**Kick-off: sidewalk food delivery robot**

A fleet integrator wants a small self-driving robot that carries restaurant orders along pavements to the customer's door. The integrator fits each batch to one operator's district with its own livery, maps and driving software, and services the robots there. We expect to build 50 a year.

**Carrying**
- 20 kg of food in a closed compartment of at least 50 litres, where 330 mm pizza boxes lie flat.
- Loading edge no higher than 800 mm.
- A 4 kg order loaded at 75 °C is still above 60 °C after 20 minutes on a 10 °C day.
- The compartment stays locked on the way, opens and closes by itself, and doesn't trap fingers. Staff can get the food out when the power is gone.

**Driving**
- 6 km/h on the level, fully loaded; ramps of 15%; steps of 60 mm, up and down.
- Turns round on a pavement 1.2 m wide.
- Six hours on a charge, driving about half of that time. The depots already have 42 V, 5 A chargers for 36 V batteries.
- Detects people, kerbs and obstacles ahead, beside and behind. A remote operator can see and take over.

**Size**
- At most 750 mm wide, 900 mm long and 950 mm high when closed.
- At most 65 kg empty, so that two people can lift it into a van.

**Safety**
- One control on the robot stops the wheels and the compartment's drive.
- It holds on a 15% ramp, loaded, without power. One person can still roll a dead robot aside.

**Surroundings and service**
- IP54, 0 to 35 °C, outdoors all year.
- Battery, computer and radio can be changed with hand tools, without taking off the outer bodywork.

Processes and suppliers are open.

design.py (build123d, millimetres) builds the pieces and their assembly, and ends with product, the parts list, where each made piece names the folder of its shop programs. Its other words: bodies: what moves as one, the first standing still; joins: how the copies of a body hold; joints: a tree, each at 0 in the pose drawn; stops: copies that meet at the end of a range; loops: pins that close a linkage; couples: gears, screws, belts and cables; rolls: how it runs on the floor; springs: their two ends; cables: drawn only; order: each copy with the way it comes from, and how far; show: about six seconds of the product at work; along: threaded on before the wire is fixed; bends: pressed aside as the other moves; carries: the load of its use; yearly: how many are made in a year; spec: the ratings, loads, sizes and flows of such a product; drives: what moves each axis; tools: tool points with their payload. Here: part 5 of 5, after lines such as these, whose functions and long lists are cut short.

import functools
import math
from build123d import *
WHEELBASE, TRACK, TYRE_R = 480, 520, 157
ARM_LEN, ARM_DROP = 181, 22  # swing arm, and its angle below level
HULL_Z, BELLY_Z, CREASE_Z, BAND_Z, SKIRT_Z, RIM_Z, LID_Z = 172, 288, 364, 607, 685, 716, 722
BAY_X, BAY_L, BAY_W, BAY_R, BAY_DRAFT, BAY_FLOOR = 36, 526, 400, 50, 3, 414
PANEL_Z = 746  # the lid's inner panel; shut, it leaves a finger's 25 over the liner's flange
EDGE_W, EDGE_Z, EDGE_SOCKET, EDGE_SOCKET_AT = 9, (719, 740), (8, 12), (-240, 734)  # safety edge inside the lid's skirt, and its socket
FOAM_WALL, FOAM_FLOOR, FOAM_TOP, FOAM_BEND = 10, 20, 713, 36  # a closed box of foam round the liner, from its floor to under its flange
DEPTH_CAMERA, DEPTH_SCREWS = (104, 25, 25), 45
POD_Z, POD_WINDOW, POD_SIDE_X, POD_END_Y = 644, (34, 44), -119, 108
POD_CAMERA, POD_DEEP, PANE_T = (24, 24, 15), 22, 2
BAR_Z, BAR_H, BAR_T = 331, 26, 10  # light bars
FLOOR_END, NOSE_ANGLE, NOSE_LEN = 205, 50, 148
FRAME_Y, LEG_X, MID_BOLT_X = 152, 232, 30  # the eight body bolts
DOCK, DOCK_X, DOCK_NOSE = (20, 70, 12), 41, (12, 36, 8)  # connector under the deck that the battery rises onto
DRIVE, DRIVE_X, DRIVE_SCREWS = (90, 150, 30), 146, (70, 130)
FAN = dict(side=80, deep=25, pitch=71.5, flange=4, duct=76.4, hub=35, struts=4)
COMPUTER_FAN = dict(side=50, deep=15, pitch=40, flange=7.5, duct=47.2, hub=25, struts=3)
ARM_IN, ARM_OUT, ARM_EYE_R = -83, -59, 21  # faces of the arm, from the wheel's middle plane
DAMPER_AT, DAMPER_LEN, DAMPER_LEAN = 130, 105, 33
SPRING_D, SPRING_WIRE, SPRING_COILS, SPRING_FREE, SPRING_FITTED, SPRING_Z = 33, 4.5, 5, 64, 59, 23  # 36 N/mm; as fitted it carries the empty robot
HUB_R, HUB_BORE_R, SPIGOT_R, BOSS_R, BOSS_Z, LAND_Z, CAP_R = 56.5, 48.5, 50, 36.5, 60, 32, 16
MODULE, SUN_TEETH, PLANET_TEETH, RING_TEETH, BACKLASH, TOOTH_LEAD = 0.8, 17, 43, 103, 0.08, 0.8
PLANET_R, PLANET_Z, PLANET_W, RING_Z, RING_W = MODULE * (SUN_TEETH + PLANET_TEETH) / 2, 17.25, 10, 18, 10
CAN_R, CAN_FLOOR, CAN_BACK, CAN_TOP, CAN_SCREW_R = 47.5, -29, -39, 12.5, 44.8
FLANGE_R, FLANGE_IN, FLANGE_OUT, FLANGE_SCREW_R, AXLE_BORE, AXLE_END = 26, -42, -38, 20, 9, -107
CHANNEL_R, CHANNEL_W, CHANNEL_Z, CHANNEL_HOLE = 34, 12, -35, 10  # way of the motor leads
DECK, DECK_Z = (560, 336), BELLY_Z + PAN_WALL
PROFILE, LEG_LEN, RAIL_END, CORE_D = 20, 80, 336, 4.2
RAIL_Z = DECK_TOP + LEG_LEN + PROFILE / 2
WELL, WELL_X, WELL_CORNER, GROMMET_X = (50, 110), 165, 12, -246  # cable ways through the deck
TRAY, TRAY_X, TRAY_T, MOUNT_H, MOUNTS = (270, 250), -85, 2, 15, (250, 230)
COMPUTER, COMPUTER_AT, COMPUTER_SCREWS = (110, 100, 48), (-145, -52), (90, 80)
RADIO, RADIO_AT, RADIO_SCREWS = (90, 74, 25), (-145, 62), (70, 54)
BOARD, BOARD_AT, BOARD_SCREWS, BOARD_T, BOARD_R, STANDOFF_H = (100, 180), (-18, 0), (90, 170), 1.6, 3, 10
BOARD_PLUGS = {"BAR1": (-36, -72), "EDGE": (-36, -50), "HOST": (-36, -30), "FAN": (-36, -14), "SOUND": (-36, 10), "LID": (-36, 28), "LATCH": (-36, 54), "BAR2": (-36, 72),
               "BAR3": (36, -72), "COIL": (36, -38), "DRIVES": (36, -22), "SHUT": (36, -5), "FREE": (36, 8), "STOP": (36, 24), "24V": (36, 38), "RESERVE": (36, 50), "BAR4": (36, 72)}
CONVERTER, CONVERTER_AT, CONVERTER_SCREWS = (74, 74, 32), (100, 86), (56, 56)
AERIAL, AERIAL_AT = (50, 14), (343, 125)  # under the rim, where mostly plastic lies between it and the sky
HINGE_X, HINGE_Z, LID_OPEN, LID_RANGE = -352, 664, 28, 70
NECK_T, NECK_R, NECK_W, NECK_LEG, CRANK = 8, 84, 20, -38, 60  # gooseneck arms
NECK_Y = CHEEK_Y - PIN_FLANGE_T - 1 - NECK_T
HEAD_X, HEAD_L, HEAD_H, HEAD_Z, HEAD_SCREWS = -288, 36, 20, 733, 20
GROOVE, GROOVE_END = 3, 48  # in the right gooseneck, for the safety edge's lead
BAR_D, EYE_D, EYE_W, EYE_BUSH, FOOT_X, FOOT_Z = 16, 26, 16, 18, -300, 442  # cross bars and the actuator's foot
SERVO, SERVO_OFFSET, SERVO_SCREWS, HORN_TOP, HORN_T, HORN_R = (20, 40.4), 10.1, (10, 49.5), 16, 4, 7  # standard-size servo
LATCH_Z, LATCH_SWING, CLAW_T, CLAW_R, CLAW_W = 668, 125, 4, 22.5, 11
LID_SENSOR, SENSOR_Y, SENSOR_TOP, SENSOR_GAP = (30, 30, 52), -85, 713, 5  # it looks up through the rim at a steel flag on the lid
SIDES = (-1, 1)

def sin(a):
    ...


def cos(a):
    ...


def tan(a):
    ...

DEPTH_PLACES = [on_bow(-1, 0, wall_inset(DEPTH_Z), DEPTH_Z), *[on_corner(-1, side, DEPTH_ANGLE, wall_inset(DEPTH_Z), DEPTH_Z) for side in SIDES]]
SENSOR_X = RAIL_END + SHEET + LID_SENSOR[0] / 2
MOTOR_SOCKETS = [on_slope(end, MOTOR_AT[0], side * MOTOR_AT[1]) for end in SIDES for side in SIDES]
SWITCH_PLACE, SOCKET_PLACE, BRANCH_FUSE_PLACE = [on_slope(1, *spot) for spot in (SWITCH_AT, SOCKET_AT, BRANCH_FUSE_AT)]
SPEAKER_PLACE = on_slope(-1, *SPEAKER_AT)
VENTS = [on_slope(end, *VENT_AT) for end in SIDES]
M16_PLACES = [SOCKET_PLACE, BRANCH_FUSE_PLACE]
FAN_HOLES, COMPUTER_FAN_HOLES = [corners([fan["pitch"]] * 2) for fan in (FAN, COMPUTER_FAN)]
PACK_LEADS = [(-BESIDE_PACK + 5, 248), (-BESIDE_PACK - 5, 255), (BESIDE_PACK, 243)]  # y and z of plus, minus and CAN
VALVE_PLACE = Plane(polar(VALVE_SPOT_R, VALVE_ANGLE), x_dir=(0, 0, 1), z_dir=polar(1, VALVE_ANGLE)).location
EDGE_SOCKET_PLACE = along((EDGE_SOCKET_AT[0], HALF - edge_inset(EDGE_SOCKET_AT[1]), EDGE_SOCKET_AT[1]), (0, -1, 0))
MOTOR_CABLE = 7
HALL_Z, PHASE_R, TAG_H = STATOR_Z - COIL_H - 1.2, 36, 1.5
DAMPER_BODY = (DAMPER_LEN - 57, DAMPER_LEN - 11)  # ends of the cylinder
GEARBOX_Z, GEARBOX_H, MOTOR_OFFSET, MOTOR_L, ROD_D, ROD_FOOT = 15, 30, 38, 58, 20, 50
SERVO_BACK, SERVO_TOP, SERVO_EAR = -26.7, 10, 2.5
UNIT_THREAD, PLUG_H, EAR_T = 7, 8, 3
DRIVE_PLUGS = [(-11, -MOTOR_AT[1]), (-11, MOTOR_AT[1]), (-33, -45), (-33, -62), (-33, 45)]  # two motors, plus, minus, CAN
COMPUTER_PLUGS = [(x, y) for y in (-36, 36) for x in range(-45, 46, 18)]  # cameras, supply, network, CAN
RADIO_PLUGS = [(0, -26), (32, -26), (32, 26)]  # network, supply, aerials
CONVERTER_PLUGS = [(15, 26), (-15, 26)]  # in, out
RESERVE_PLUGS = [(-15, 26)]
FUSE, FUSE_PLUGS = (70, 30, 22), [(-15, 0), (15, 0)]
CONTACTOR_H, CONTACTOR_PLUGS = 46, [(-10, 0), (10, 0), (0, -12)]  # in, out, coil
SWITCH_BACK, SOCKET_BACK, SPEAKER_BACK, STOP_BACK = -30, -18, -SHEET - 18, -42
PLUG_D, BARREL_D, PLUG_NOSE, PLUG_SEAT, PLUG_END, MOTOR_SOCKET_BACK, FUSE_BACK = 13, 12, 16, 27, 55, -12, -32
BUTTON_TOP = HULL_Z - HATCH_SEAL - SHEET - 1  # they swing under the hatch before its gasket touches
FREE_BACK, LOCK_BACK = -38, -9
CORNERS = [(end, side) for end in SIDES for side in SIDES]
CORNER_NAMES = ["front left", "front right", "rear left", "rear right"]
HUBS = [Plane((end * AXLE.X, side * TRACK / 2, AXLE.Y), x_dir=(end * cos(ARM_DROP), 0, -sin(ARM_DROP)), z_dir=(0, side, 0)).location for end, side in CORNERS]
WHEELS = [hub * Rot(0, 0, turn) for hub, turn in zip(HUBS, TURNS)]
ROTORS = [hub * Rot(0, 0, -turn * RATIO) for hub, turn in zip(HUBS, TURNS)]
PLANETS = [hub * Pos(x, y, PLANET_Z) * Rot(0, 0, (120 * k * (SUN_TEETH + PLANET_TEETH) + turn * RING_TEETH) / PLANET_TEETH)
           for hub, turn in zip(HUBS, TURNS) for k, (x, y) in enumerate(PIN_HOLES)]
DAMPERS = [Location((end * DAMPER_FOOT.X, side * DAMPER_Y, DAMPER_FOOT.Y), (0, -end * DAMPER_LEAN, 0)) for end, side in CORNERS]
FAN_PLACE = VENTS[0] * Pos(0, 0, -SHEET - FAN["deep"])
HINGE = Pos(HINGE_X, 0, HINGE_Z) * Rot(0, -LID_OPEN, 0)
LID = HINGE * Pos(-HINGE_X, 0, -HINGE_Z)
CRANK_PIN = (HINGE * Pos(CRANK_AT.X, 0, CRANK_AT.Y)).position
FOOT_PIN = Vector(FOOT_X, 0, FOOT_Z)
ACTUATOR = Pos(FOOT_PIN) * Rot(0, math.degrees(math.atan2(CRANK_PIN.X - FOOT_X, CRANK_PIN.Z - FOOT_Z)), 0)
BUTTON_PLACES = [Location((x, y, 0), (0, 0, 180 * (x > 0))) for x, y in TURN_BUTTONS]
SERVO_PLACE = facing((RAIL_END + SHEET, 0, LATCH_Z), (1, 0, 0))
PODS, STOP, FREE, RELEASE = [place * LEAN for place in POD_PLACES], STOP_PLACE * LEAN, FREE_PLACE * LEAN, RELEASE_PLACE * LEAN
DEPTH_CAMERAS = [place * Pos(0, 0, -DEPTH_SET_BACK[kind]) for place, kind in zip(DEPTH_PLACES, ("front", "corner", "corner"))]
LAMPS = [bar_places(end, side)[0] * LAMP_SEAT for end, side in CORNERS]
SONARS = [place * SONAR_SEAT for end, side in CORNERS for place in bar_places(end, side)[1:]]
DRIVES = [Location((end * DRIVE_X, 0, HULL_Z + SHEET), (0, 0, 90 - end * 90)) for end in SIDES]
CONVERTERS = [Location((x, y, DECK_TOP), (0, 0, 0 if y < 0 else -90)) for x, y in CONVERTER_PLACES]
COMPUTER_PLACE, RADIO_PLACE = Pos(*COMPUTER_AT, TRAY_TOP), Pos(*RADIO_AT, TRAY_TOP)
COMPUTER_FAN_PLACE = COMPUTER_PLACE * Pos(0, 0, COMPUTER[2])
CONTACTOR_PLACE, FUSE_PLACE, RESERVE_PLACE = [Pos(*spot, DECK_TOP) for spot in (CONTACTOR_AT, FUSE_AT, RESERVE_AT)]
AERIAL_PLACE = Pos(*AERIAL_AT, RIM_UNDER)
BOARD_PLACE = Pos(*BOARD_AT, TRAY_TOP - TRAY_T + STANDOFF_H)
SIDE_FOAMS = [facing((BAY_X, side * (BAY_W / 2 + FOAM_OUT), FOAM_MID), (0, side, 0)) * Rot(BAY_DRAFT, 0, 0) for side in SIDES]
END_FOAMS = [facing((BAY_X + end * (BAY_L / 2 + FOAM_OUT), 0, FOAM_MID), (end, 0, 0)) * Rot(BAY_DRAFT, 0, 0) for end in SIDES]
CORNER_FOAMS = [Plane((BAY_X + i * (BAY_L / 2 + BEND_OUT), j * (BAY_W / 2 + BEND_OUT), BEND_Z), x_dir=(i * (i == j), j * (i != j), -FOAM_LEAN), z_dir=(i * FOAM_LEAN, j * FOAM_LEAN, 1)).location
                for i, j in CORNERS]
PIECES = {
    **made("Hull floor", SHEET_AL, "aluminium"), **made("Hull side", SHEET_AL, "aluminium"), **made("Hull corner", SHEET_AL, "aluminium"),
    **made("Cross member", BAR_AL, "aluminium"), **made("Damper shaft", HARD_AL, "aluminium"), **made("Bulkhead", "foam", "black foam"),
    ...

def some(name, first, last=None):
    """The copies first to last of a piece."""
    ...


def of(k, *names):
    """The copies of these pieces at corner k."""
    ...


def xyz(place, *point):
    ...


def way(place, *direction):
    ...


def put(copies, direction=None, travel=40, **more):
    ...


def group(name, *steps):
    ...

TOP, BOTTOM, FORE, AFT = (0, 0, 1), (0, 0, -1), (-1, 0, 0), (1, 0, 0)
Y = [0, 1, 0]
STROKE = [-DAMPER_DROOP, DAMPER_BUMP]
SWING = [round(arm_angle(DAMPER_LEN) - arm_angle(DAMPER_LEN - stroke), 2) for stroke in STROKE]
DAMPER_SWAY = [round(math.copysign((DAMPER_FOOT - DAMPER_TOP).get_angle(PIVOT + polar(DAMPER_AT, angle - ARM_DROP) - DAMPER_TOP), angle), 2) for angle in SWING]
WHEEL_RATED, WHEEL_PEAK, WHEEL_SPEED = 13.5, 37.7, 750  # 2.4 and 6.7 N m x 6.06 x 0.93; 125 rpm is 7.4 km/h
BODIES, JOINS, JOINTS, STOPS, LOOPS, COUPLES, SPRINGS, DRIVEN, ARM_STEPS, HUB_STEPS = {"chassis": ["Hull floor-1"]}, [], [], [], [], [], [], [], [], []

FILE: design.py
for k, (corner, (end, side), hub, damper) in enumerate(zip(CORNER_NAMES, CORNERS, HUBS, DAMPERS)):
    arm, wheel, rotor, cylinder, rod = (f"{corner} {what}" for what in ("arm", "wheel", "rotor", "damper", "damper rod"))
    out, inward, n = (0, side, 0), (0, -side, 0), k + 1
    BODIES[arm] = of(k, "Swing arm", "Pivot bush", "Damper post", "Damper foot bolt", "Axle", "Axle key", "Thrust washer", "Axle washer", "Axle nut", "Cable bush", "Axle screw", "Shim", "Wave washer", "Motor can", "Stator stack", "Stator windings",
                     "Hall board", "Encoder reader", "Brake body", "Brake screw", "Gear plate", "Plate screw", "Planet pin", "Carrier", "Carrier screw", "Tail bearing outer",
                     "Sun bearing outer", "Inboard bearing inner", "Outboard bearing inner") + of(k + 4, "Damper washer")
    BODIES[wheel] = of(k, "Wheel", "Tyre", "Valve", "Valve seal", "Valve screw", "Inner cover", "Outer cover", "Ring gear", "Ring screw", "Tie screw", "Hub cap", "Hub seal", "Inboard bearing outer", "Outboard bearing outer")
    BODIES[rotor] = of(k, "Sun shaft", "Shaft key", "Rotor cup", "Rotor", "Encoder ring", "Brake disc", "Tail bearing inner", "Sun bearing inner")
    BODIES[cylinder], BODIES[rod] = of(k, "Damper body", "Spring seat", "Seat lock ring", "Spring"), of(k, "Damper rod", "Bump rubber")
    JOINS += [[*of(k, a, b), how] for a, b, how in (
        ("Stator stack", "Motor can", "glue"), ("Encoder reader", "Motor can", "glue"), ("Rotor", "Rotor cup", "glue"), ("Encoder ring", "Rotor cup", "glue"),
        ("Rotor cup", "Sun shaft", "press"), ("Tail bearing inner", "Sun shaft", "press"), ("Sun bearing inner", "Sun shaft", "press"),  # of each bearing the turning ring is pressed, and the standing one slides
        ("Inboard bearing outer", "Inner cover", "press"), ("Outboard bearing outer", "Outer cover", "press"),
        ("Hub seal", "Inner cover", "press"), ("Cable bush", "Axle", "press"),
        ("Hub cap", "Outer cover", "press"),  # cap and covers are bedded in flange sealant, and the gears run in grease; neither is drawn
        ("Motor socket", "Gland seal", "clamp"), ("Motor plug", "Motor socket", "press"),
        ("Tyre", "Wheel", "press"))]  # air and the humps hold the beads on their seats
    JOINS += [[pin, f"Gear plate-{n}", "press"] for pin in of(k, "Planet pin")] + [[bush, f"Swing arm-{n}", "press"] for bush in of(k, "Pivot bush")]
    JOINTS += [{"name": f"{corner} swing", "type": "hinge", "on": "chassis", "moves": arm, "at": xyz(hub, -ARM_LEN, 0, (ARM_IN + ARM_OUT) / 2), "axis": [0, -end, 0], "range": SWING},
               {"name": cylinder, "type": "hinge", "on": "chassis", "moves": cylinder, "at": xyz(damper, 0, 0, DAMPER_LEN), "axis": [0, -end, 0], "range": DAMPER_SWAY},
               {"name": f"{corner} stroke", "type": "slide", "on": cylinder, "moves": rod, "at": xyz(damper, 0, 0, DAMPER_BODY[0]), "axis": way(damper), "range": STROKE},
               {"name": wheel, "type": "hinge", "on": arm, "moves": wheel, "at": xyz(hub), "axis": Y},
               {"name": rotor, "type": "hinge", "on": arm, "moves": rotor, "at": xyz(hub), "axis": Y}]
    LOOPS.append({"between": [rod, arm], "at": xyz(damper), "axis": Y})
    STOPS += [{"joint": f"{corner} swing", "at": angle, "between": of(k, "Damper rod", "Damper body")} for angle in SWING]
    SPRINGS.append({"copy": f"Spring-{n}", "from": [rod, xyz(damper, 0, 0, SPRING_Z)], "to": [cylinder, xyz(damper, 0, 0, SPRING_Z + SPRING_FITTED)]})
    DRIVEN.append({"joint": wheel, "by": of(k, "Stator stack", "Rotor"), "rated": WHEEL_RATED, "peak": WHEEL_PEAK, "speed": WHEEL_SPEED, "brake": True})
    planets = []
    for j, (gear, needles) in enumerate(zip(of(k, "Planet"), of(k, "Planet bearing"))):
        name = f"{corner} planet {j + 1}"
        BODIES[name] = [gear, needles]
        JOINS.append([needles, gear, "press"])
        JOINTS.append({"name": name, "type": "hinge", "on": arm, "moves": name, "at": xyz(PLANETS[3 * k + j], 0, 0, PLANET_W / 2), "axis": Y})
        COUPLES.append({"follows": name, "drive": wheel, "ratio": RING_TEETH / PLANET_TEETH, "between": [gear, f"Ring gear-{n}"]})
        planets += [group(name, put(gear), put(needles, out, 15)), put("@" + name, out, 30)]
    COUPLES.append({"follows": rotor, "drive": f"{corner} planet 1", "ratio": -PLANET_TEETH / SUN_TEETH, "between": [f"Sun shaft-{n}", of(k, "Planet")[0]]})
    ARM_STEPS += [
        group(f"{corner} coil-over", put(of(k, "Damper body", "Damper rod", "Bump rubber")), put(of(k, "Spring"), way(damper), 100),
              put(of(k, "Spring seat"), way(damper), 40), put(of(k, "Seat lock ring"), way(damper), 40)),
        group(arm, put(of(k, "Swing arm")), put(of(k, "Pivot bush")[0], inward, 15), put(of(k, "Pivot bush")[1], out, 15), put(of(k, "Damper post"), inward, 10),
              put(f"@{corner} coil-over", inward, 20), put(of(k + 4, "Damper washer"), inward, 10), put(of(k, "Damper foot bolt"), inward, 50)),
        put(of(k, "Pivot post"), out, 10), put("@" + arm, out, 90),
        put(of(k, "Pivot washer", "Damper washer"), out, 10), put(of(k, "Pivot bolt", "Damper bolt"), out, 110)]
    HUB_STEPS += [
        group(rotor, put(of(k, "Sun shaft")), put(of(k, "Sun bearing inner", "Sun bearing outer"), inward, 55), put(of(k, "Shaft key"), way(ROTORS[k], 1, 0, 0), 15),
              put(of(k, "Rotor cup"), inward, 50), put(of(k, "Rotor"), inward, 45), put(of(k, "Encoder ring"), inward, 20)),
        group(f"{corner} rim", put(of(k, "Wheel")), put(of(k, "Valve"), out, 40),
              *[put(of(k, name), way(WHEELS[k] * VALVE_PLACE), 30) for name in ("Valve seal", "Valve screw")], put(of(k, "Tyre"), out, 60)),
        group(f"{corner} cover", put(of(k, "Outer cover")), put(of(k, "Outboard bearing inner", "Outboard bearing outer"), inward, 50),
              put(of(k, "Ring gear"), inward, 25), put(of(k, "Ring screw"), out, 15), put(of(k, "Hub cap"), out, 10)),
        group(f"{corner} back", put(of(k, "Inner cover")), put(of(k, "Hub seal"), out, 55), put(of(k, "Inboard bearing inner", "Inboard bearing outer"), out, 50)),
        group(f"{corner} hub", put(of(k, "Motor can")), put(of(k, "Wave washer"), out, 55), put(of(k, "Tail bearing inner", "Tail bearing outer"), out, 55), put(of(k, "Encoder reader"), out, 50),
              put(of(k, "Brake body", "Brake disc"), out, 50), put(of(k, "Brake screw"), out, 55),
              put(of(k, "Stator stack", "Stator windings", "Hall board"), out, 45),  # first the lead's bare end is fed through bush, axle and can, and its cores are soldered on
              put("@" + rotor, out, 55),  # a mandrel through the can's hole backs the tail bearing's inner ring
              put(of(k, "Gear plate"), out, 25), put(of(k, "Plate screw"), out, 15), put(of(k, "Planet pin"), out, 20), *planets,
              put(of(k, "Carrier"), out, 20), put(of(k, "Carrier screw"), out, 25), put(of(k, "Axle"), inward, 10), put(of(k, "Axle screw"), inward, 75),
              put(of(k, "Shim"), out, 15), put(f"@{corner} back", inward, 105), put(of(k, "Cable bush"), inward, 15), put(f"@{corner} rim", out, 95), put(f"@{corner} cover", out, 55),
              put(of(k, "Tie screw"), inward, 60), put(of(k, "Thrust washer"), inward, 60), put(of(k, "Axle key"), way(hub, 1, 0, 0), 15)),
        put(f"@{corner} hub", out, 60), put(of(k, "Axle washer"), inward, 30), put(of(k, "Axle nut"), inward, 25), put(of(k, "Motor plug"), way(MOTOR_SOCKETS[k]), 20)]

LIGHT_BARS = [corner.capitalize() + " light bar-1" for corner in CORNER_NAMES]
LAMP_COPIES = some("Front lamp", 1, 2) + some("Rear lamp", 1, 2)
HOUSINGS = [where + " camera housing-1" for where in ("Front", "Left", "Right")]
CHEEKS, ARMS = [[f"{side} hinge {what}-1" for side in ("Left", "Right")] for what in ("cheek", "arm")]
WALL_FOAMS = list(zip(some("Side foam", 1, 2) + some("End foam", 1, 2), SIDE_FOAMS + END_FOAMS))
LID_UP, LID_DOWN = way(LID), way(LID, 0, 0, -1)
BODIES["lid"] = ["Lid skin-1", "Lid panel-1", "Lid foam-1", "Lid gasket-1", "Safety edge-1", "Striker nut plate-1", "Striker-1", "Sensor flag-1", "Crank bar-1", *ARMS,
                 *[c for name in ("Lid stringer", "Lid side foam", "Lid screw", "Flag screw", "Crank sleeve", "Crank screw") for c in some(name, 1, 2)],
                 *[c for name in ("Hinge bush", "Head screw", "Stringer washer", "Stringer screw") for c in some(name, 1, 4)], *some("Slide bush", 1, 8), *some("Slide screw", 1, 8)]
BODIES.update({"actuator": ["Actuator housing-1", "Eye bush-1"], "actuator rod": ["Actuator rod-1", "Eye bush-2"],
               "claw": ["Servo horn-1", "Claw-1", "Claw hub-1", "Release screw-1", *some("Claw screw", 1, 2)]})
# The actuator drives the lid both ways and holds it at any angle. It closes on a third of its current, and slowly over the last 10 degrees; the safety edge cuts the closing in hardware,
# and the controller opens the lid again on that, on a rise of the current, or when the potentiometer lags. Inside the edge the panel stays 25 off the rim and the liner.
# Without power, the key takes the release lock's core out, a hex key through the lock turns the claw back, and the lid lifts by hand against the actuator's slip clutch.
JOINTS += [{"name": "lid", "type": "hinge", "on": "chassis", "moves": "lid", "at": xyz(HINGE), "axis": [0, -1, 0], "range": [-LID_OPEN, LID_RANGE - LID_OPEN]},
           {"name": "actuator swing", "type": "hinge", "on": "chassis", "moves": "actuator", "at": list(FOOT_PIN), "axis": Y},
           {"name": "actuator stroke", "type": "slide", "on": "actuator", "moves": "actuator rod", "at": xyz(ACTUATOR, 0, 0, 130), "axis": way(ACTUATOR)},
           {"name": "latch", "type": "hinge", "on": "chassis", "moves": "claw", "at": xyz(SERVO_PLACE, 0, 0, 8), "axis": [1, 0, 0], "range": [0, LATCH_SWING]}]
for n, place in enumerate(BUTTON_PLACES, 1):
    BODIES[f"turn button {n}"] = [f"Turn button-{n}"]
    JOINTS.append({"name": f"turn button {n}", "type": "hinge", "on": "chassis", "moves": f"turn button {n}", "at": xyz(place, 0, 0, BUTTON_TOP), "axis": [0, 0, 1],
                   "holds_by": [f"Turn button-{n}", f"Button post-{n}"]})
for name, place in (("Inlet fan", FAN_PLACE), ("Computer fan", COMPUTER_FAN_PLACE)):
    BODIES[name.lower()] = [name + " rotor-1"]
    JOINTS.append({"name": name.lower(), "type": "hinge", "on": "chassis", "moves": name.lower(), "at": xyz(place, 0, 0, 7), "axis": way(place)})
STOPS += [{"joint": "lid", "at": LID_RANGE - LID_OPEN, "between": [arm, f"Hinge pin-{2 * j + 2}"]} for j, arm in enumerate(ARMS)]
LOOPS.append({"between": ["actuator rod", "lid"], "at": list(CRANK_PIN), "axis": Y})
DRIVEN += [{"joint": "lid", "by": ["Actuator housing-1", "Actuator rod-1"], "rated": 23, "peak": 23, "speed": 15, "brake": True},  # 500 N on a lever of 46 at least; the screw locks itself
           {"joint": "latch", "by": ["Servo case-1", "Servo horn-1"], "rated": 0.7, "peak": 2, "speed": 300}]
JOINS += [
    *[[plate, "Hull floor-1", "weld"] for plate in some("Hull side", 1, 2)],  # TIG fillets along the inside
    *[[f"Hull corner-{k + 1}", f"Hull side-{k % 2 + 1}", "weld"] for k in range(4)],
    *[[nut, "Hull floor-1", "press"] for nut in some("Hatch nut", 1, 8)], *[[nut, "Deck-1", "press"] for nut in some("Deck nut", 1, 4) + some("Unit nut", 1, 16)],
    *[[post, "Electronics tray-1", "press"] for post in some("Standoff", 1, 6)],
    *[[nut, plate, "press"] for nut, plate in zip(some("Rim nut", 1, 6), CHEEKS * 2 + ["Latch stand-1"] * 2)],
    *[[f"Hinge bush-{n + 1}", ARMS[n // 2], "press"] for n in range(4)],
    ["Speaker-1", "Hull floor-1", "glue"], ["Bulkhead-1", "Hull floor-1", "glue"], ["Hatch gasket-1", "Battery hatch-1", "glue"], *[[nut, "Rim-1", "crimp"] for nut in some("Liner nut", 1, 8)],
    *[[part, "Rim-1", "glue"] for part in ("Aerial-1", "Slot seal-1", "Liner gasket-1")], *[[drain, "Hull floor-1", "snap"] for drain in some("Drain", 1, 2)],
    ["Grommet-1", "Deck-1", "snap"], ["Tub-1", "Belly pan-1", "glue"], ["Band-1", "Tub-1", "glue"], *[[bar, "Belly pan-1", "glue"] for bar in LIGHT_BARS],
    *[[part, bar, "glue"] for k, bar in enumerate(LIGHT_BARS) for part in (LAMP_COPIES[k], *of(k, "Sonar"))],
    *[[part, "Band-1", "glue"] for part in HOUSINGS + some("Camera pod", 1, 5)],
    *[[*of(k, name, "Camera pod"), "glue"] for k in range(5) for name in ("Camera pane", "Wide camera")],
    *[[foam, "Liner-1", "glue"] for foam in ["Floor foam-1", *dict(WALL_FOAMS)]], *[[strap, "Floor foam-1", "glue"] for strap in some("Floor strap", 1, 3)], *[[f"Corner foam-{k + 1}", f"End foam-{k // 2 + 1}", "glue"] for k in range(4)],
    *[[part, "Lid panel-1", "glue"] for part in ("Lid skin-1", "Lid foam-1", *some("Lid side foam", 1, 2), "Lid gasket-1", "Safety edge-1", "Striker nut plate-1")]]


def each_side(name, travel, sign=1, per=1):
    """Two steps: the left and the right copies, from their own side (or, with sign -1, from the middle)."""
    return [put(some(name, j * per + 1, (j + 1) * per), (0, sign * side, 0), travel) for j, side in enumerate(SIDES)]


ORDER = [
    put("Hull floor-1"), *each_side("Hull side", 30), put(some("Hull corner", 1, 4), TOP, 25), put(some("Hatch nut", 1, 8), TOP, 20), put(some("Drain", 1, 2), TOP, 20), put(some("Cross member", 1, 2), TOP, 100),
    *[step for k, place in enumerate(MOTOR_SOCKETS) for step in (
        put(of(k, "Motor gland", "Gland seal"), way(place), 15), put(of(k, "Motor gland nut"), way(place, 0, 0, -1), 10), put(of(k, "Motor socket"), way(place, 0, 0, -1), 40))],
    *[step for copy, nut, place in zip(["Charging socket-1", "Branch fuse-1", "Main switch-1"], [*some("Gland nut", 1, 2), "Switch nut-1"], [*M16_PLACES, SWITCH_PLACE])
      for step in (put(copy, way(place), 35), put(nut, way(place, 0, 0, -1), 30))],
    put(["Inlet fan frame-1", "Inlet fan rotor-1"], way(FAN_PLACE, 0, 0, -1), 20),
    *[step for k, place in enumerate(VENTS) for step in (
        put(f"Vent filter-{k + 1}", way(place), 15), put(some("Vent screw", 4 * k + 1, 4 * k + 4), way(place), 30),
        *[put(f"Vent nut-{4 * k + j}", path=[way(place, 0, 0, -11 if k else -7), way(place, 0, math.copysign(10, y), 0), way(place, 0, 0, -25)]) for j, (_, y) in enumerate(FAN_HOLES, 1)])],
    put("Speaker-1", way(SPEAKER_PLACE, 0, 0, -1), 20), put(some("Motor drive", 1, 2), TOP, 130), put(some("Drive screw", 1, 8), BOTTOM, 12),
    put("Bulkhead-1", TOP, 130), put(some("Set collar", 1, 4), TOP, 50), put(some("Damper shaft", 1, 2), Y, 330), put(some("Set screw", 1, 4), TOP, 15),
    *ARM_STEPS,
    group("shell", put("Belly pan-1"), put("Tub-1", BOTTOM, 330),
          *[step for k, bar in enumerate(LIGHT_BARS) for step in (
              put(bar, BOTTOM, 60), put(LAMP_COPIES[k], way(LAMPS[k]), 15), *[put(copy, way(place), 15) for copy, place in zip(of(k, "Sonar"), SONARS[2 * k:])])]),
    put("@shell", TOP, 30),  # on a bead of sealant, which also closes the seams at the hull's ends; it is not drawn
    put(some("Pan sleeve", 1, 8), TOP, 330),
    group("tray", put("Electronics tray-1"), put(some("Standoff", 1, 6), BOTTOM, 15), put(["Computer-1", "Radio-1"], TOP, 10), put(some("Unit screw", 1, 8), BOTTOM, 12),
          put(["Computer fan frame-1", "Computer fan rotor-1"], TOP, 15), put(some("Fan screw", 1, 4), TOP, 25), put("Control board-1", TOP, 20), put(some("Board screw", 1, 6), TOP, 10)),
    group("deck", put("Deck-1"), put(some("Deck nut", 1, 4), TOP, 10), put(some("Unit nut", 1, 16), BOTTOM, 10), put(["Edge strip-1", "Grommet-1"], TOP, 10),
          put(["Battery dock-1", *some("Mount washer", 1, 4)], BOTTOM, 10), put(some("Dock screw", 1, 2), TOP, 12),
          put(["Computer converter-1", "Service converter-1", "Contactor-1", "Fuse-1", "Reserve battery-1", *some("Rubber mount", 1, 4)], TOP, 10),
          put(some("Deck screw", 1, 16), TOP, 45), put(some("Mount bolt", 1, 4), BOTTOM, 12), put("@tray", TOP, 40), put(some("Mount screw", 1, 4), TOP, 10)),
    put("@deck", TOP, 350),
    group("latch", put("Latch stand-1"), put(some("Rim nut", 5, 6), BOTTOM, 10), put(["Servo case-1", "Servo horn-1"], AFT, 40), put(some("Servo screw", 1, 4), AFT, 25),
          put("Lid sensor-1", AFT, 20), put(some("Sensor washer", 1, 2), FORE, 10), put(some("Sensor screw", 1, 2), FORE, 15),
          put("Claw-1", AFT, 20), put(some("Claw screw", 1, 2), AFT, 15), put("Claw hub-1", AFT, 15), put("Release screw-1", AFT, 20),
          put(some("Keeper sleeve", 1, 2), AFT, 30), put("Keeper-1", AFT, 20), put(some("Keeper screw", 1, 2), FORE, 35)),
    group("lid drive", put(["Actuator housing-1", "Actuator rod-1", *some("Eye bush", 1, 2)]), put(["Foot bar-1", "Crank bar-1"], Y, 160),
          *each_side("Foot sleeve", 140), *each_side("Crank sleeve", 140),
          *[step for j, side in enumerate(SIDES) for step in (
              group(f"gooseneck {j + 1}", put(ARMS[j]), put(f"Hinge bush-{2 * j + 1}", (0, -side, 0), 10), put(f"Hinge bush-{2 * j + 2}", (0, side, 0), 10)),
              put(f"@gooseneck {j + 1}", (0, side, 0), 20), put(f"Crank screw-{j + 1}", (0, side, 0), 25),
              group(f"cheek {j + 1}", put(CHEEKS[j]), put([f"Rim nut-{j + 1}", f"Rim nut-{j + 3}"], BOTTOM, 10), each_side("Hinge pin", 15, -1, 2)[j],
                    each_side("Pin washer", 10, 1, 2)[j], each_side("Pin screw", 15, 1, 2)[j]),
              put(f"@cheek {j + 1}", (0, side, 0), 20))],
          *each_side("Foot screw", 20)),
    group("frame", put(some("Rail", 1, 2)[0]), put("@lid drive", Y, 20), put("Rail-2", Y, 20), *each_side("Cheek bolt", 40, -1, 2),
          *each_side("Cheek washer", 15, 1, 2), *each_side("Cheek nut", 15, 1, 2), put(some("Leg", 1, 4), BOTTOM, 20), put(some("Rail washer", 1, 4), TOP, 10),
          put(some("Rail screw", 1, 4), TOP, 40), put("@latch", AFT, 20), put(some("Stand screw", 1, 2), AFT, 20)),
    group("band", put("Band-1"),
          *[step for k, (housing, place) in enumerate(zip(HOUSINGS, DEPTH_PLACES)) for step in (
              put(housing, way(place, 0, 0, -1), 30), put(of(k, "Camera seal"), way(place), 50), put(of(k, "Depth camera", "Depth camera glass"), way(place), 50),
              put(some("Camera screw", 2 * k + 1, 2 * k + 2), way(place, 0, 0, -1), 10))],
          *[step for k, place in enumerate(PODS) for step in (
              put(of(k, "Camera pod"), way(place, 0, 0, -1), 20), put(of(k, "Wide camera"), way(place, 0, 0, -1), 25), put(of(k, "Camera pane"), way(place), 10))],
          put("Release lock-1", way(RELEASE), 15), put("Lock nut-1", way(RELEASE, 0, 0, -1), 10)),
    put("@band", TOP, 30), put("@frame", TOP, 430), put(some("Deck bolt", 1, 4), BOTTOM, 30), put(some("Body bolt", 1, 4), BOTTOM, 150),
    *HUB_STEPS,
    put("Stop button-1", way(STOP), 20), put("Stop contacts-1", way(STOP, 0, 0, -1), 20), put("Brake release-1", way(FREE), 45), put("Button nut-1", way(FREE, 0, 0, -1), 40),
    put("Rim seal-1", TOP, 15),
    group("rim", put("Rim-1"), put([*some("Liner nut", 1, 8), "Slot seal-1"], TOP, 15), put("Aerial-1", BOTTOM, 20)), put("@rim", TOP, 100),
    *[put(some(name, 1, 2), path=[[0, 0, 0.5], [reach, 0, 0]]) for name, reach in (("Neck seal", 90), ("Hinge cover", -90))],
    put(some("Cover screw", 1, 4) + some("Rim screw", 1, 2), TOP, 15), put(["Liner gasket-1", *some("Liner shim", 1, 8)], TOP, 10),
    group("bay", put("Liner-1"), *[put(foam, way(place), 20) for foam, place in WALL_FOAMS],
          *[put(f"Corner foam-{k + 1}", way(place, 1, 1, 0), 30) for k, place in enumerate(CORNER_FOAMS)], put("Floor foam-1", BOTTOM, 20), put(some("Floor strap", 1, 3), BOTTOM, 20)),
    put("@bay", TOP, 340), put(some("Liner screw", 1, 8), TOP, 20),
    group("lid", put("Lid panel-1"), put(["Striker nut plate-1", "Lid foam-1", *some("Lid side foam", 1, 2), *some("Lid stringer", 1, 2)], LID_UP, 30),
          put(["Striker-1", "Sensor flag-1", *some("Stringer washer", 1, 4), *some("Slide bush", 1, 8)], LID_DOWN, 30),
          put(some("Lid screw", 1, 2) + some("Flag screw", 1, 2) + some("Stringer screw", 1, 4) + some("Slide screw", 1, 8), LID_DOWN, 25),
          put(["Lid gasket-1", "Safety edge-1"], LID_DOWN, 30), put("Lid skin-1", LID_UP, 50)),
    put("@lid", LID_UP, 80), *each_side("Head screw", 20, -1, 2),
    group("battery", put("Battery hatch-1"), put("Hatch gasket-1", TOP, 10), put(some("Hatch spacer", 1, 6), TOP, 10), put("Battery-1", TOP, 10), put(some("Battery screw", 1, 4), BOTTOM, 12)),
    put("@battery", BOTTOM, 120), *[put([f"Button post-{n}", f"Turn button-{n}"], BOTTOM, 15) for n in (1, 2)], put(some("Hatch screw", 1, 6), BOTTOM, 15)]

# Rails
#   36 V, 50 A: battery > dock > fuse > main switch > contactor > both motor drives, 6 mm2 red; the return is 6 mm2 black. The socket charges through the battery's own protected port, 5 A.
#   36 V, 10 A: main switch > branch fuse > both converters, 1.5 mm2.
#   12 V, 10 A: computer converter > computer (25 W, 14 W for its cameras, and its fan) and radio (5 W).
#   24 V, 5 A: service converter > control board and its 5 A fuse > the stop button's two contacts, lamps, lid sensor, inlet fan (FAN plug, 0.1 A), the drives' logic and the reserve battery's charger.
#   5 V, 3 A: regulator on the control board > its controller, sonars, speaker, safety edge and the actuator's potentiometer.
# Stop button, STOP plug. Its first contact feeds the contactor's coil (COIL plug), the lid's H-bridge (LID plug, 1.5 A opening and 0.5 A closing) and the latch servo's 6.8 V regulator (LATCH plug, 2 A stalled).
#   Its second feeds the brakes (1.5 A) and the drives' safe-torque-off inputs, so a welded contactor leaves no torque. The watchdog opens coil and brakes too.
# Brake release: while its key is held turned, the reserve battery (RESERVE and FREE plugs) opens all four brakes, with the stop pressed or the robot dead.
# Each hub motor (19 A peak), its Hall sensors, encoder and brake: one channel of the drive at its end, by one 7 mm cable through the hollow axle and a plug on the hull.
#   Its nine cores are three phases, two for the brake, 5 V, ground and an RS-485 pair, on which the encoder's reader sends its own and the Hall sensors' signals.
# Drives: CAN, 24 V, safe torque off and the brakes' pair from the board's DRIVES plug, rear drive first.
# Lid: sensor on the SHUT plug, safety edge on EDGE, the actuator's potentiometer on LID and the servo's feedback wire on LATCH; a shunt gives the controller the actuator's current.
# Lamps and sonars: the four BAR plugs. Speaker: SOUND plug. Cameras: one lead each to the computer, which has CAN to the board (HOST plug) and a network lead to the radio; coaxial leads join that to the aerial.
# No two plugs of the board share a series and a pin count, but for the four BAR plugs, which share their pin-out. The CAN pair has a TVS at HOST and at DRIVES.
# Leads are tied to the rails and the deck every 100; the ties are not drawn

def lead(d, colour, *stations):
    """A cable along straight runs with bends of over three diameters; a station is a point of the chassis, or (body, point)."""
    bodies, points = zip(*[(s[0], Vector(s[1])) if isinstance(tuple(s)[0], str) else ("chassis", Vector(s)) for s in stations])
    ways = [(b - a).normalized() for a, b in zip(points, points[1:])]
    through = [(bodies[0], points[0], ways[0])]
    for body, point, before, after in zip(bodies[1:], points[1:], ways, ways[1:]):
        reach = 3.3 * d * tan(before.get_angle(after) / 2)
        through += [(body, point - before * reach, before), (body, point + after * reach, after)]
    through.append((bodies[-1], points[-1], ways[-1]))
    return {"d": d, "finish": colour + " rubber", "through": [[body, list(point), list(heading)] for body, point, heading in through]}


def rise(point, z):
    """From a socket that looks up, to the level z."""
    return [point, Vector(point.X, point.Y, z)]


def drop(point, z):
    return rise(point, z)[::-1]


def out_of(place, z, run, x=0):
    """From the back of a fitting, straight inward."""
    return [xyz(place, x, 0, z), xyz(place, x, 0, z - run)]


def down(stations, z):
    return [*stations, (*stations[-1][:2], z)]


def sockets(place, plugs, height):
    return [Vector(xyz(place, x, y, height + PLUG_H)) for x, y in plugs]


AT_DRIVE = [sockets(place, DRIVE_PLUGS, DRIVE[2]) for place in DRIVES]
AT_COMPUTER, AT_RADIO = sockets(COMPUTER_PLACE, COMPUTER_PLUGS, COMPUTER[2]), sockets(RADIO_PLACE, RADIO_PLUGS, RADIO[2])
AT_12V, AT_24V = [sockets(place, CONVERTER_PLUGS, CONVERTER[2]) for place in CONVERTERS]
AT_FUSE, AT_RESERVE = sockets(FUSE_PLACE, FUSE_PLUGS, FUSE[2]), sockets(RESERVE_PLACE, RESERVE_PLUGS, CONVERTER[2])
AT_CONTACTOR = sockets(CONTACTOR_PLACE, CONTACTOR_PLUGS, CONTACTOR_H)
AT_BOARD = {name: Vector(xyz(BOARD_PLACE, x, y, BOARD_T)) for name, (x, y) in BOARD_PLUGS.items()}
PACK_X, PACK_Z = DOCK_X + DOCK[0] / 2, DECK_Z - 7
UNDER_DECK, UNDER_BAY, REAR_SHAFT = BELLY_Z - 12, BAY_FLOOR - FOAM_FLOOR - 9, RAIL_END - 14
DX, DY = Vector(2.7, 0, 0), Vector(0, 2.7, 0)  # two leads in one socket


def from_pack(y, run=26):
    return [(PACK_X, y, PACK_Z), (PACK_X + run, y, PACK_Z)]


def round_pack(d, colour, pole, past=0):
    """From the rear drive along the battery and through the bulkhead to the front one."""
    (y, z), plug = PACK_LEADS[pole - 2], AT_DRIVE[0][pole]
    return lead(d, colour, *rise(AT_DRIVE[1][pole] - DX, z), (PACK_X + 30, y, z), (plug.X - past, y, z), *drop(plug, z))


def on_neck(radius, angle, y=NECK_Y + NECK_T - GROOVE / 2):
    """A station that swings with the right gooseneck."""
    return "lid", xyz(HINGE, radius * cos(angle), y, radius * sin(angle))


def on_lid(*point):
    return "lid", xyz(LID, *point)


CABLES = [
    lead(5, "red", *from_pack(24), (WELL_X, 30, PACK_Z), (WELL_X, 30, 345), *drop(AT_FUSE[0], 345)),
    lead(5, "red", *rise(AT_FUSE[1], 353), (WELL_X + 12, 6, 353), (WELL_X + 12, 6, UNDER_DECK), *out_of(SWITCH_PLACE, SWITCH_BACK, 12.6, 6)[::-1]),
    lead(5, "red", *out_of(SWITCH_PLACE, SWITCH_BACK, 12.6, -6), (WELL_X + 12, -6, UNDER_DECK), (WELL_X + 12, -6, 368), *drop(AT_CONTACTOR[0], 368)),
    lead(5, "red", *rise(AT_CONTACTOR[1], 375), (WELL_X, -30, 375), (WELL_X, -30, PACK_Z), *drop(AT_DRIVE[1][2] + DX, PACK_Z)),
    lead(5, "black", *from_pack(-27, 40), *drop(AT_DRIVE[1][3] + DX, PACK_Z)),
    round_pack(5, "red", 2), round_pack(5, "black", 3),
    lead(4, "black", *out_of(SOCKET_PLACE, SOCKET_BACK, 13), (WELL_X + 5, -15, PACK_Z), *from_pack(-15)[::-1]),
    lead(3, "red", *out_of(SWITCH_PLACE * Pos(0, -7, 0), SWITCH_BACK, 11), *out_of(BRANCH_FUSE_PLACE, FUSE_BACK, 11, -4)[::-1]),
    lead(3, "red", *out_of(BRANCH_FUSE_PLACE, FUSE_BACK, 12, 4), (WELL_X - 10, -45, UNDER_DECK), (WELL_X - 10, -45, 362), *drop(AT_12V[0] - DY + DX, 362)),
    lead(3, "black", *from_pack(0), (WELL_X - 15, 0, PACK_Z), (WELL_X - 15, 0, 347), *drop(AT_12V[0] + DY + DX, 347)),
    lead(4, "black", *rise(AT_12V[0] - DX, 353), *drop(AT_24V[0], 353)),
    lead(4, "black", *rise(AT_12V[1] - DY, UNDER_BAY - 4), *drop(AT_COMPUTER[5], UNDER_BAY - 4)),
    lead(3, "black", *rise(AT_12V[1] + DY, 360), *drop(AT_RADIO[1], 360)),
    lead(4, "blue", *rise(AT_COMPUTER[10], UNDER_BAY - 2), *drop(AT_RADIO[0], UNDER_BAY - 2)),
    lead(5, "black", *rise(AT_24V[1], 358), *drop(AT_BOARD["24V"], 358)),
    lead(3, "grey", *rise(AT_BOARD["HOST"], UNDER_BAY - 4), *drop(AT_COMPUTER[11], UNDER_BAY - 4)),
    lead(4, "grey", *rise(AT_BOARD["DRIVES"], 342), (WELL_X - 10, 15, 342), (WELL_X - 10, 15, 244), *drop(AT_DRIVE[1][4] + DX, 244)),
    round_pack(4, "grey", 4, 12),
    lead(3, "grey", *rise(AT_BOARD["COIL"], 366), *drop(AT_CONTACTOR[2], 366)),
    lead(4, "yellow", *down(out_of(STOP, STOP_BACK, 15), 372), *drop(AT_BOARD["STOP"], 372)),
    lead(4, "blue", *down(out_of(FREE, FREE_BACK, 15), 470), (REAR_SHAFT, -120, 420), (REAR_SHAFT, -120, 385), *drop(AT_BOARD["FREE"], 385)),
    lead(4, "red", *rise(AT_RESERVE[0], 366), *drop(AT_BOARD["RESERVE"], 366)),
    lead(4, "black", *down([xyz(AERIAL_PLACE, 0, 0, -AERIAL[1])], 600), (REAR_SHAFT, 120, 560), (REAR_SHAFT, 120, 378), *drop(AT_RADIO[2], 378)),

    lead(3, "black", *down([xyz(SERVO_PLACE, 0, -SERVO_OFFSET - SERVO[1] / 2, SERVO_BACK + 8)], 380), *drop(AT_BOARD["LATCH"], 380)),
    lead(3, "black", *down([(SENSOR_X, SENSOR_Y, SENSOR_TOP - LID_SENSOR[2])], 620), *down([(REAR_SHAFT, -70, 590)], 381), *drop(AT_BOARD["SHUT"], 381)),
    lead(2.5, "black", on_lid(*xyz(EDGE_SOCKET_PLACE, 0, 0, EDGE_SOCKET[1])), on_lid(*xyz(EDGE_SOCKET_PLACE, 0, 0, 36)), on_lid(HEAD_X - 7, NECK_Y + 30, PANEL_Z - 6),
         *[on_neck(NECK_R + 0.1, angle) for angle in (GROOVE_END - 1, *range(GROOVE_END - 8, NECK_LEG - 3, -8), NECK_LEG - 16)],
         on_neck(NECK_R, NECK_LEG - 18, NECK_Y - 15), on_neck(14, NECK_LEG - 18, NECK_Y - 15),  # it leaves the lid by the hinge's axis, where a loop takes up the swing
         *down([(HINGE_X + 14, 80, HINGE_Z - 14)], 356), (TRAY_X - TRAY[0] / 2, 18, 356), (BOARD_AT[0] - 60, 18, 356), *drop(AT_BOARD["EDGE"], 356)),
    lead(2.4, "black", *[xyz(FAN_PLACE, FAN["side"] / 2 + run, 0, 2) for run in (-0.2, 16)], *rise(Vector(GROMMET_X, 2.7, UNDER_DECK + 2), 344), (BOARD_AT[0] - 60, 2.7, 344), *drop(AT_BOARD["FAN"], 344)),
    lead(2, "black", *[xyz(COMPUTER_FAN_PLACE, COMPUTER_FAN["side"] / 2 + run, y, z) for run, y, z in ((0, -8, 4), (12, -8, 4), (12, -18, 20))], *drop(AT_COMPUTER[4], UNDER_BAY - 6)),
    lead(4, "black", *[("actuator", xyz(ACTUATOR, 0, MOTOR_OFFSET + y, GEARBOX_Z + GEARBOX_H / 2)) for y in (22, 45)], *down([(FOOT_X + 35, 105, FOOT_Z)], 368), *drop(AT_BOARD["LID"], 368)),
    lead(3, "black", *down(out_of(SPEAKER_PLACE, SPEAKER_BACK, 9), 350), (TRAY_X - TRAY[0] / 2, 10, 350), *drop(AT_BOARD["SOUND"], 350))]

HUB_LEADS = [(1.1, "blue", -3.6, 32, CAN_FLOOR), *[(1.6, "red", y, PHASE_R, HALL_Z - TAG_H) for y in (-2.15, -0.5, 1.15)],
             (1.8, "green", 3.2, 31.5, CAN_FLOOR)]  # the motor cable's own cores, from where its sheath ends, to brake, phases and encoder: d, colour, y, r, end
MOTOR_RUN = (MOTOR_SOCKETS[-1].position.X - AT_DRIVE[1][0].X) / sin(NOSE_ANGLE) + MOTOR_SOCKET_BACK
for k, (corner, (end, side), hub, socket) in enumerate(zip(CORNER_NAMES, CORNERS, HUBS, MOTOR_SOCKETS)):
    arm, split, floor = f"{corner} arm", FLANGE_IN - 2, (CHANNEL_Z + FLANGE_OUT) / 2
    CABLES.append(lead(MOTOR_CABLE, "black", *[(arm, xyz(hub, 0, 0, z)) for z in (split, AXLE_END - 32)], xyz(socket, 0, 0, PLUG_END + 54), xyz(socket, 0, 0, PLUG_END)))
    CABLES.append(lead(MOTOR_CABLE, "black", *out_of(socket, MOTOR_SOCKET_BACK, MOTOR_RUN), AT_DRIVE[k // 2][end * side > 0]))
    CABLES += [lead(d, colour, *[(arm, xyz(hub, x, y, z)) for x, z in ((0, split), (0, floor), (r, floor), (r, top))]) for d, colour, y, r, top in HUB_LEADS]
    CABLES.append(lead(1.1, "grey", *[(arm, xyz(hub * Rot(0, 0, 25), r, 0, HALL_Z - 0.55)) for r in (PHASE_R, 32.5)]))  # Hall board to the encoder's reader
    plug = AT_BOARD[f"BAR{k + 1}"]
    wires = [(1.5, "red", LAMPS[k], 0.8 * end * side), (1.5, "black", LAMPS[k], -0.8 * end * side), *[(3, "grey", place, 0) for place in SONARS[2 * k:2 * k + 2]]]
    for j, (d, colour, place, x) in enumerate(wires):
        start, lane = out_of(place, 0, 25 if j < 2 else 38, x), side * (FRAME_Y - 27 + 3.5 * j)
        z, pin = BAR_Z + 12, plug + Vector(0, side * 3.5 * (j - 1.5), 0)
        CABLES.append(lead(d, colour, *start, (end * (LEG_X + 20), lane, z), (plug.X + end * (32 - 4 * j), lane, z), *drop(pin, z)))

OVER_RAIL, UNDER_RAIL = RAIL_Z + PROFILE, RAIL_Z - PROFILE
for place, socket, past in zip(DEPTH_CAMERAS, (6, 0, 7), (None, -1, 1)):
    start = out_of(place, -DEPTH_CAMERA[2], 18)
    run = [*down(start, OVER_RAIL), (-LEG_X - 20, past * (FRAME_Y - 30), OVER_RAIL), (-LEG_X + 12, AT_COMPUTER[socket].Y + past * 8, UNDER_BAY)] if past else down(start, UNDER_BAY)
    CABLES.append(lead(4, "black", *run, *drop(AT_COMPUTER[socket], UNDER_BAY)))
for place, socket, past in zip(PODS, (1, 8, 2, 9, 3), (None, None, -1, 1, None)):
    start, z = out_of(place, -POD_DEEP, 11 if past else 30), UNDER_BAY + 4
    run = [*down(start, UNDER_RAIL), (POD_SIDE_X, past * (FRAME_Y - 15), UNDER_RAIL), (POD_SIDE_X, past * (FRAME_Y - 38), z)] if past else down(start, z)
    CABLES.append(lead(3, "black", *run, *drop(AT_COMPUTER[socket], z)))

product = {
    "name": "Sidewalk food delivery robot",
    "yearly": 50,
    "pieces": PIECES, "bodies": BODIES, "joins": JOINS, "joints": JOINTS, "stops": STOPS, "loops": LOOPS, "couples": COUPLES, "springs": SPRINGS,
    "bends": [["Slot seal-1", "Striker-1"], *[of(k, "Bump rubber", "Damper body") for k in range(4)]],
    "drives": DRIVEN, "cables": CABLES, "order": ORDER,
    "rolls": {"along": [-1, 0, 0], "wheels": [[f"{corner} wheel", f"Tyre-{k + 1}"] for k, corner in enumerate(CORNER_NAMES)]},
    "tools": [{"on": "Liner-1", "at": [BAY_X, 0, BAY_FLOOR + 100], "payload_kg": 20}],
    "carries": [{"on": ["Liner-1"], "newtons": 200}],
    "show": [{"move": {"lid": -LID_OPEN}, "seconds": 1}, {"move": {"latch": LATCH_SWING}, "seconds": 0.6}, {"move": {"roll": 700}, "seconds": 2},
             {"move": {"latch": 0}, "seconds": 0.6}, {"move": {"lid": LID_RANGE - LID_OPEN - 1}, "seconds": 1.6}, {"move": {"lid": 0}, "seconds": 0.8}],
    "spec": {"size": [None, TRACK + 2 * (BOSS_Z + 3), None], "grams": 50000,
             "volts": 36, "run_hours": 6, "ip": 54},
}
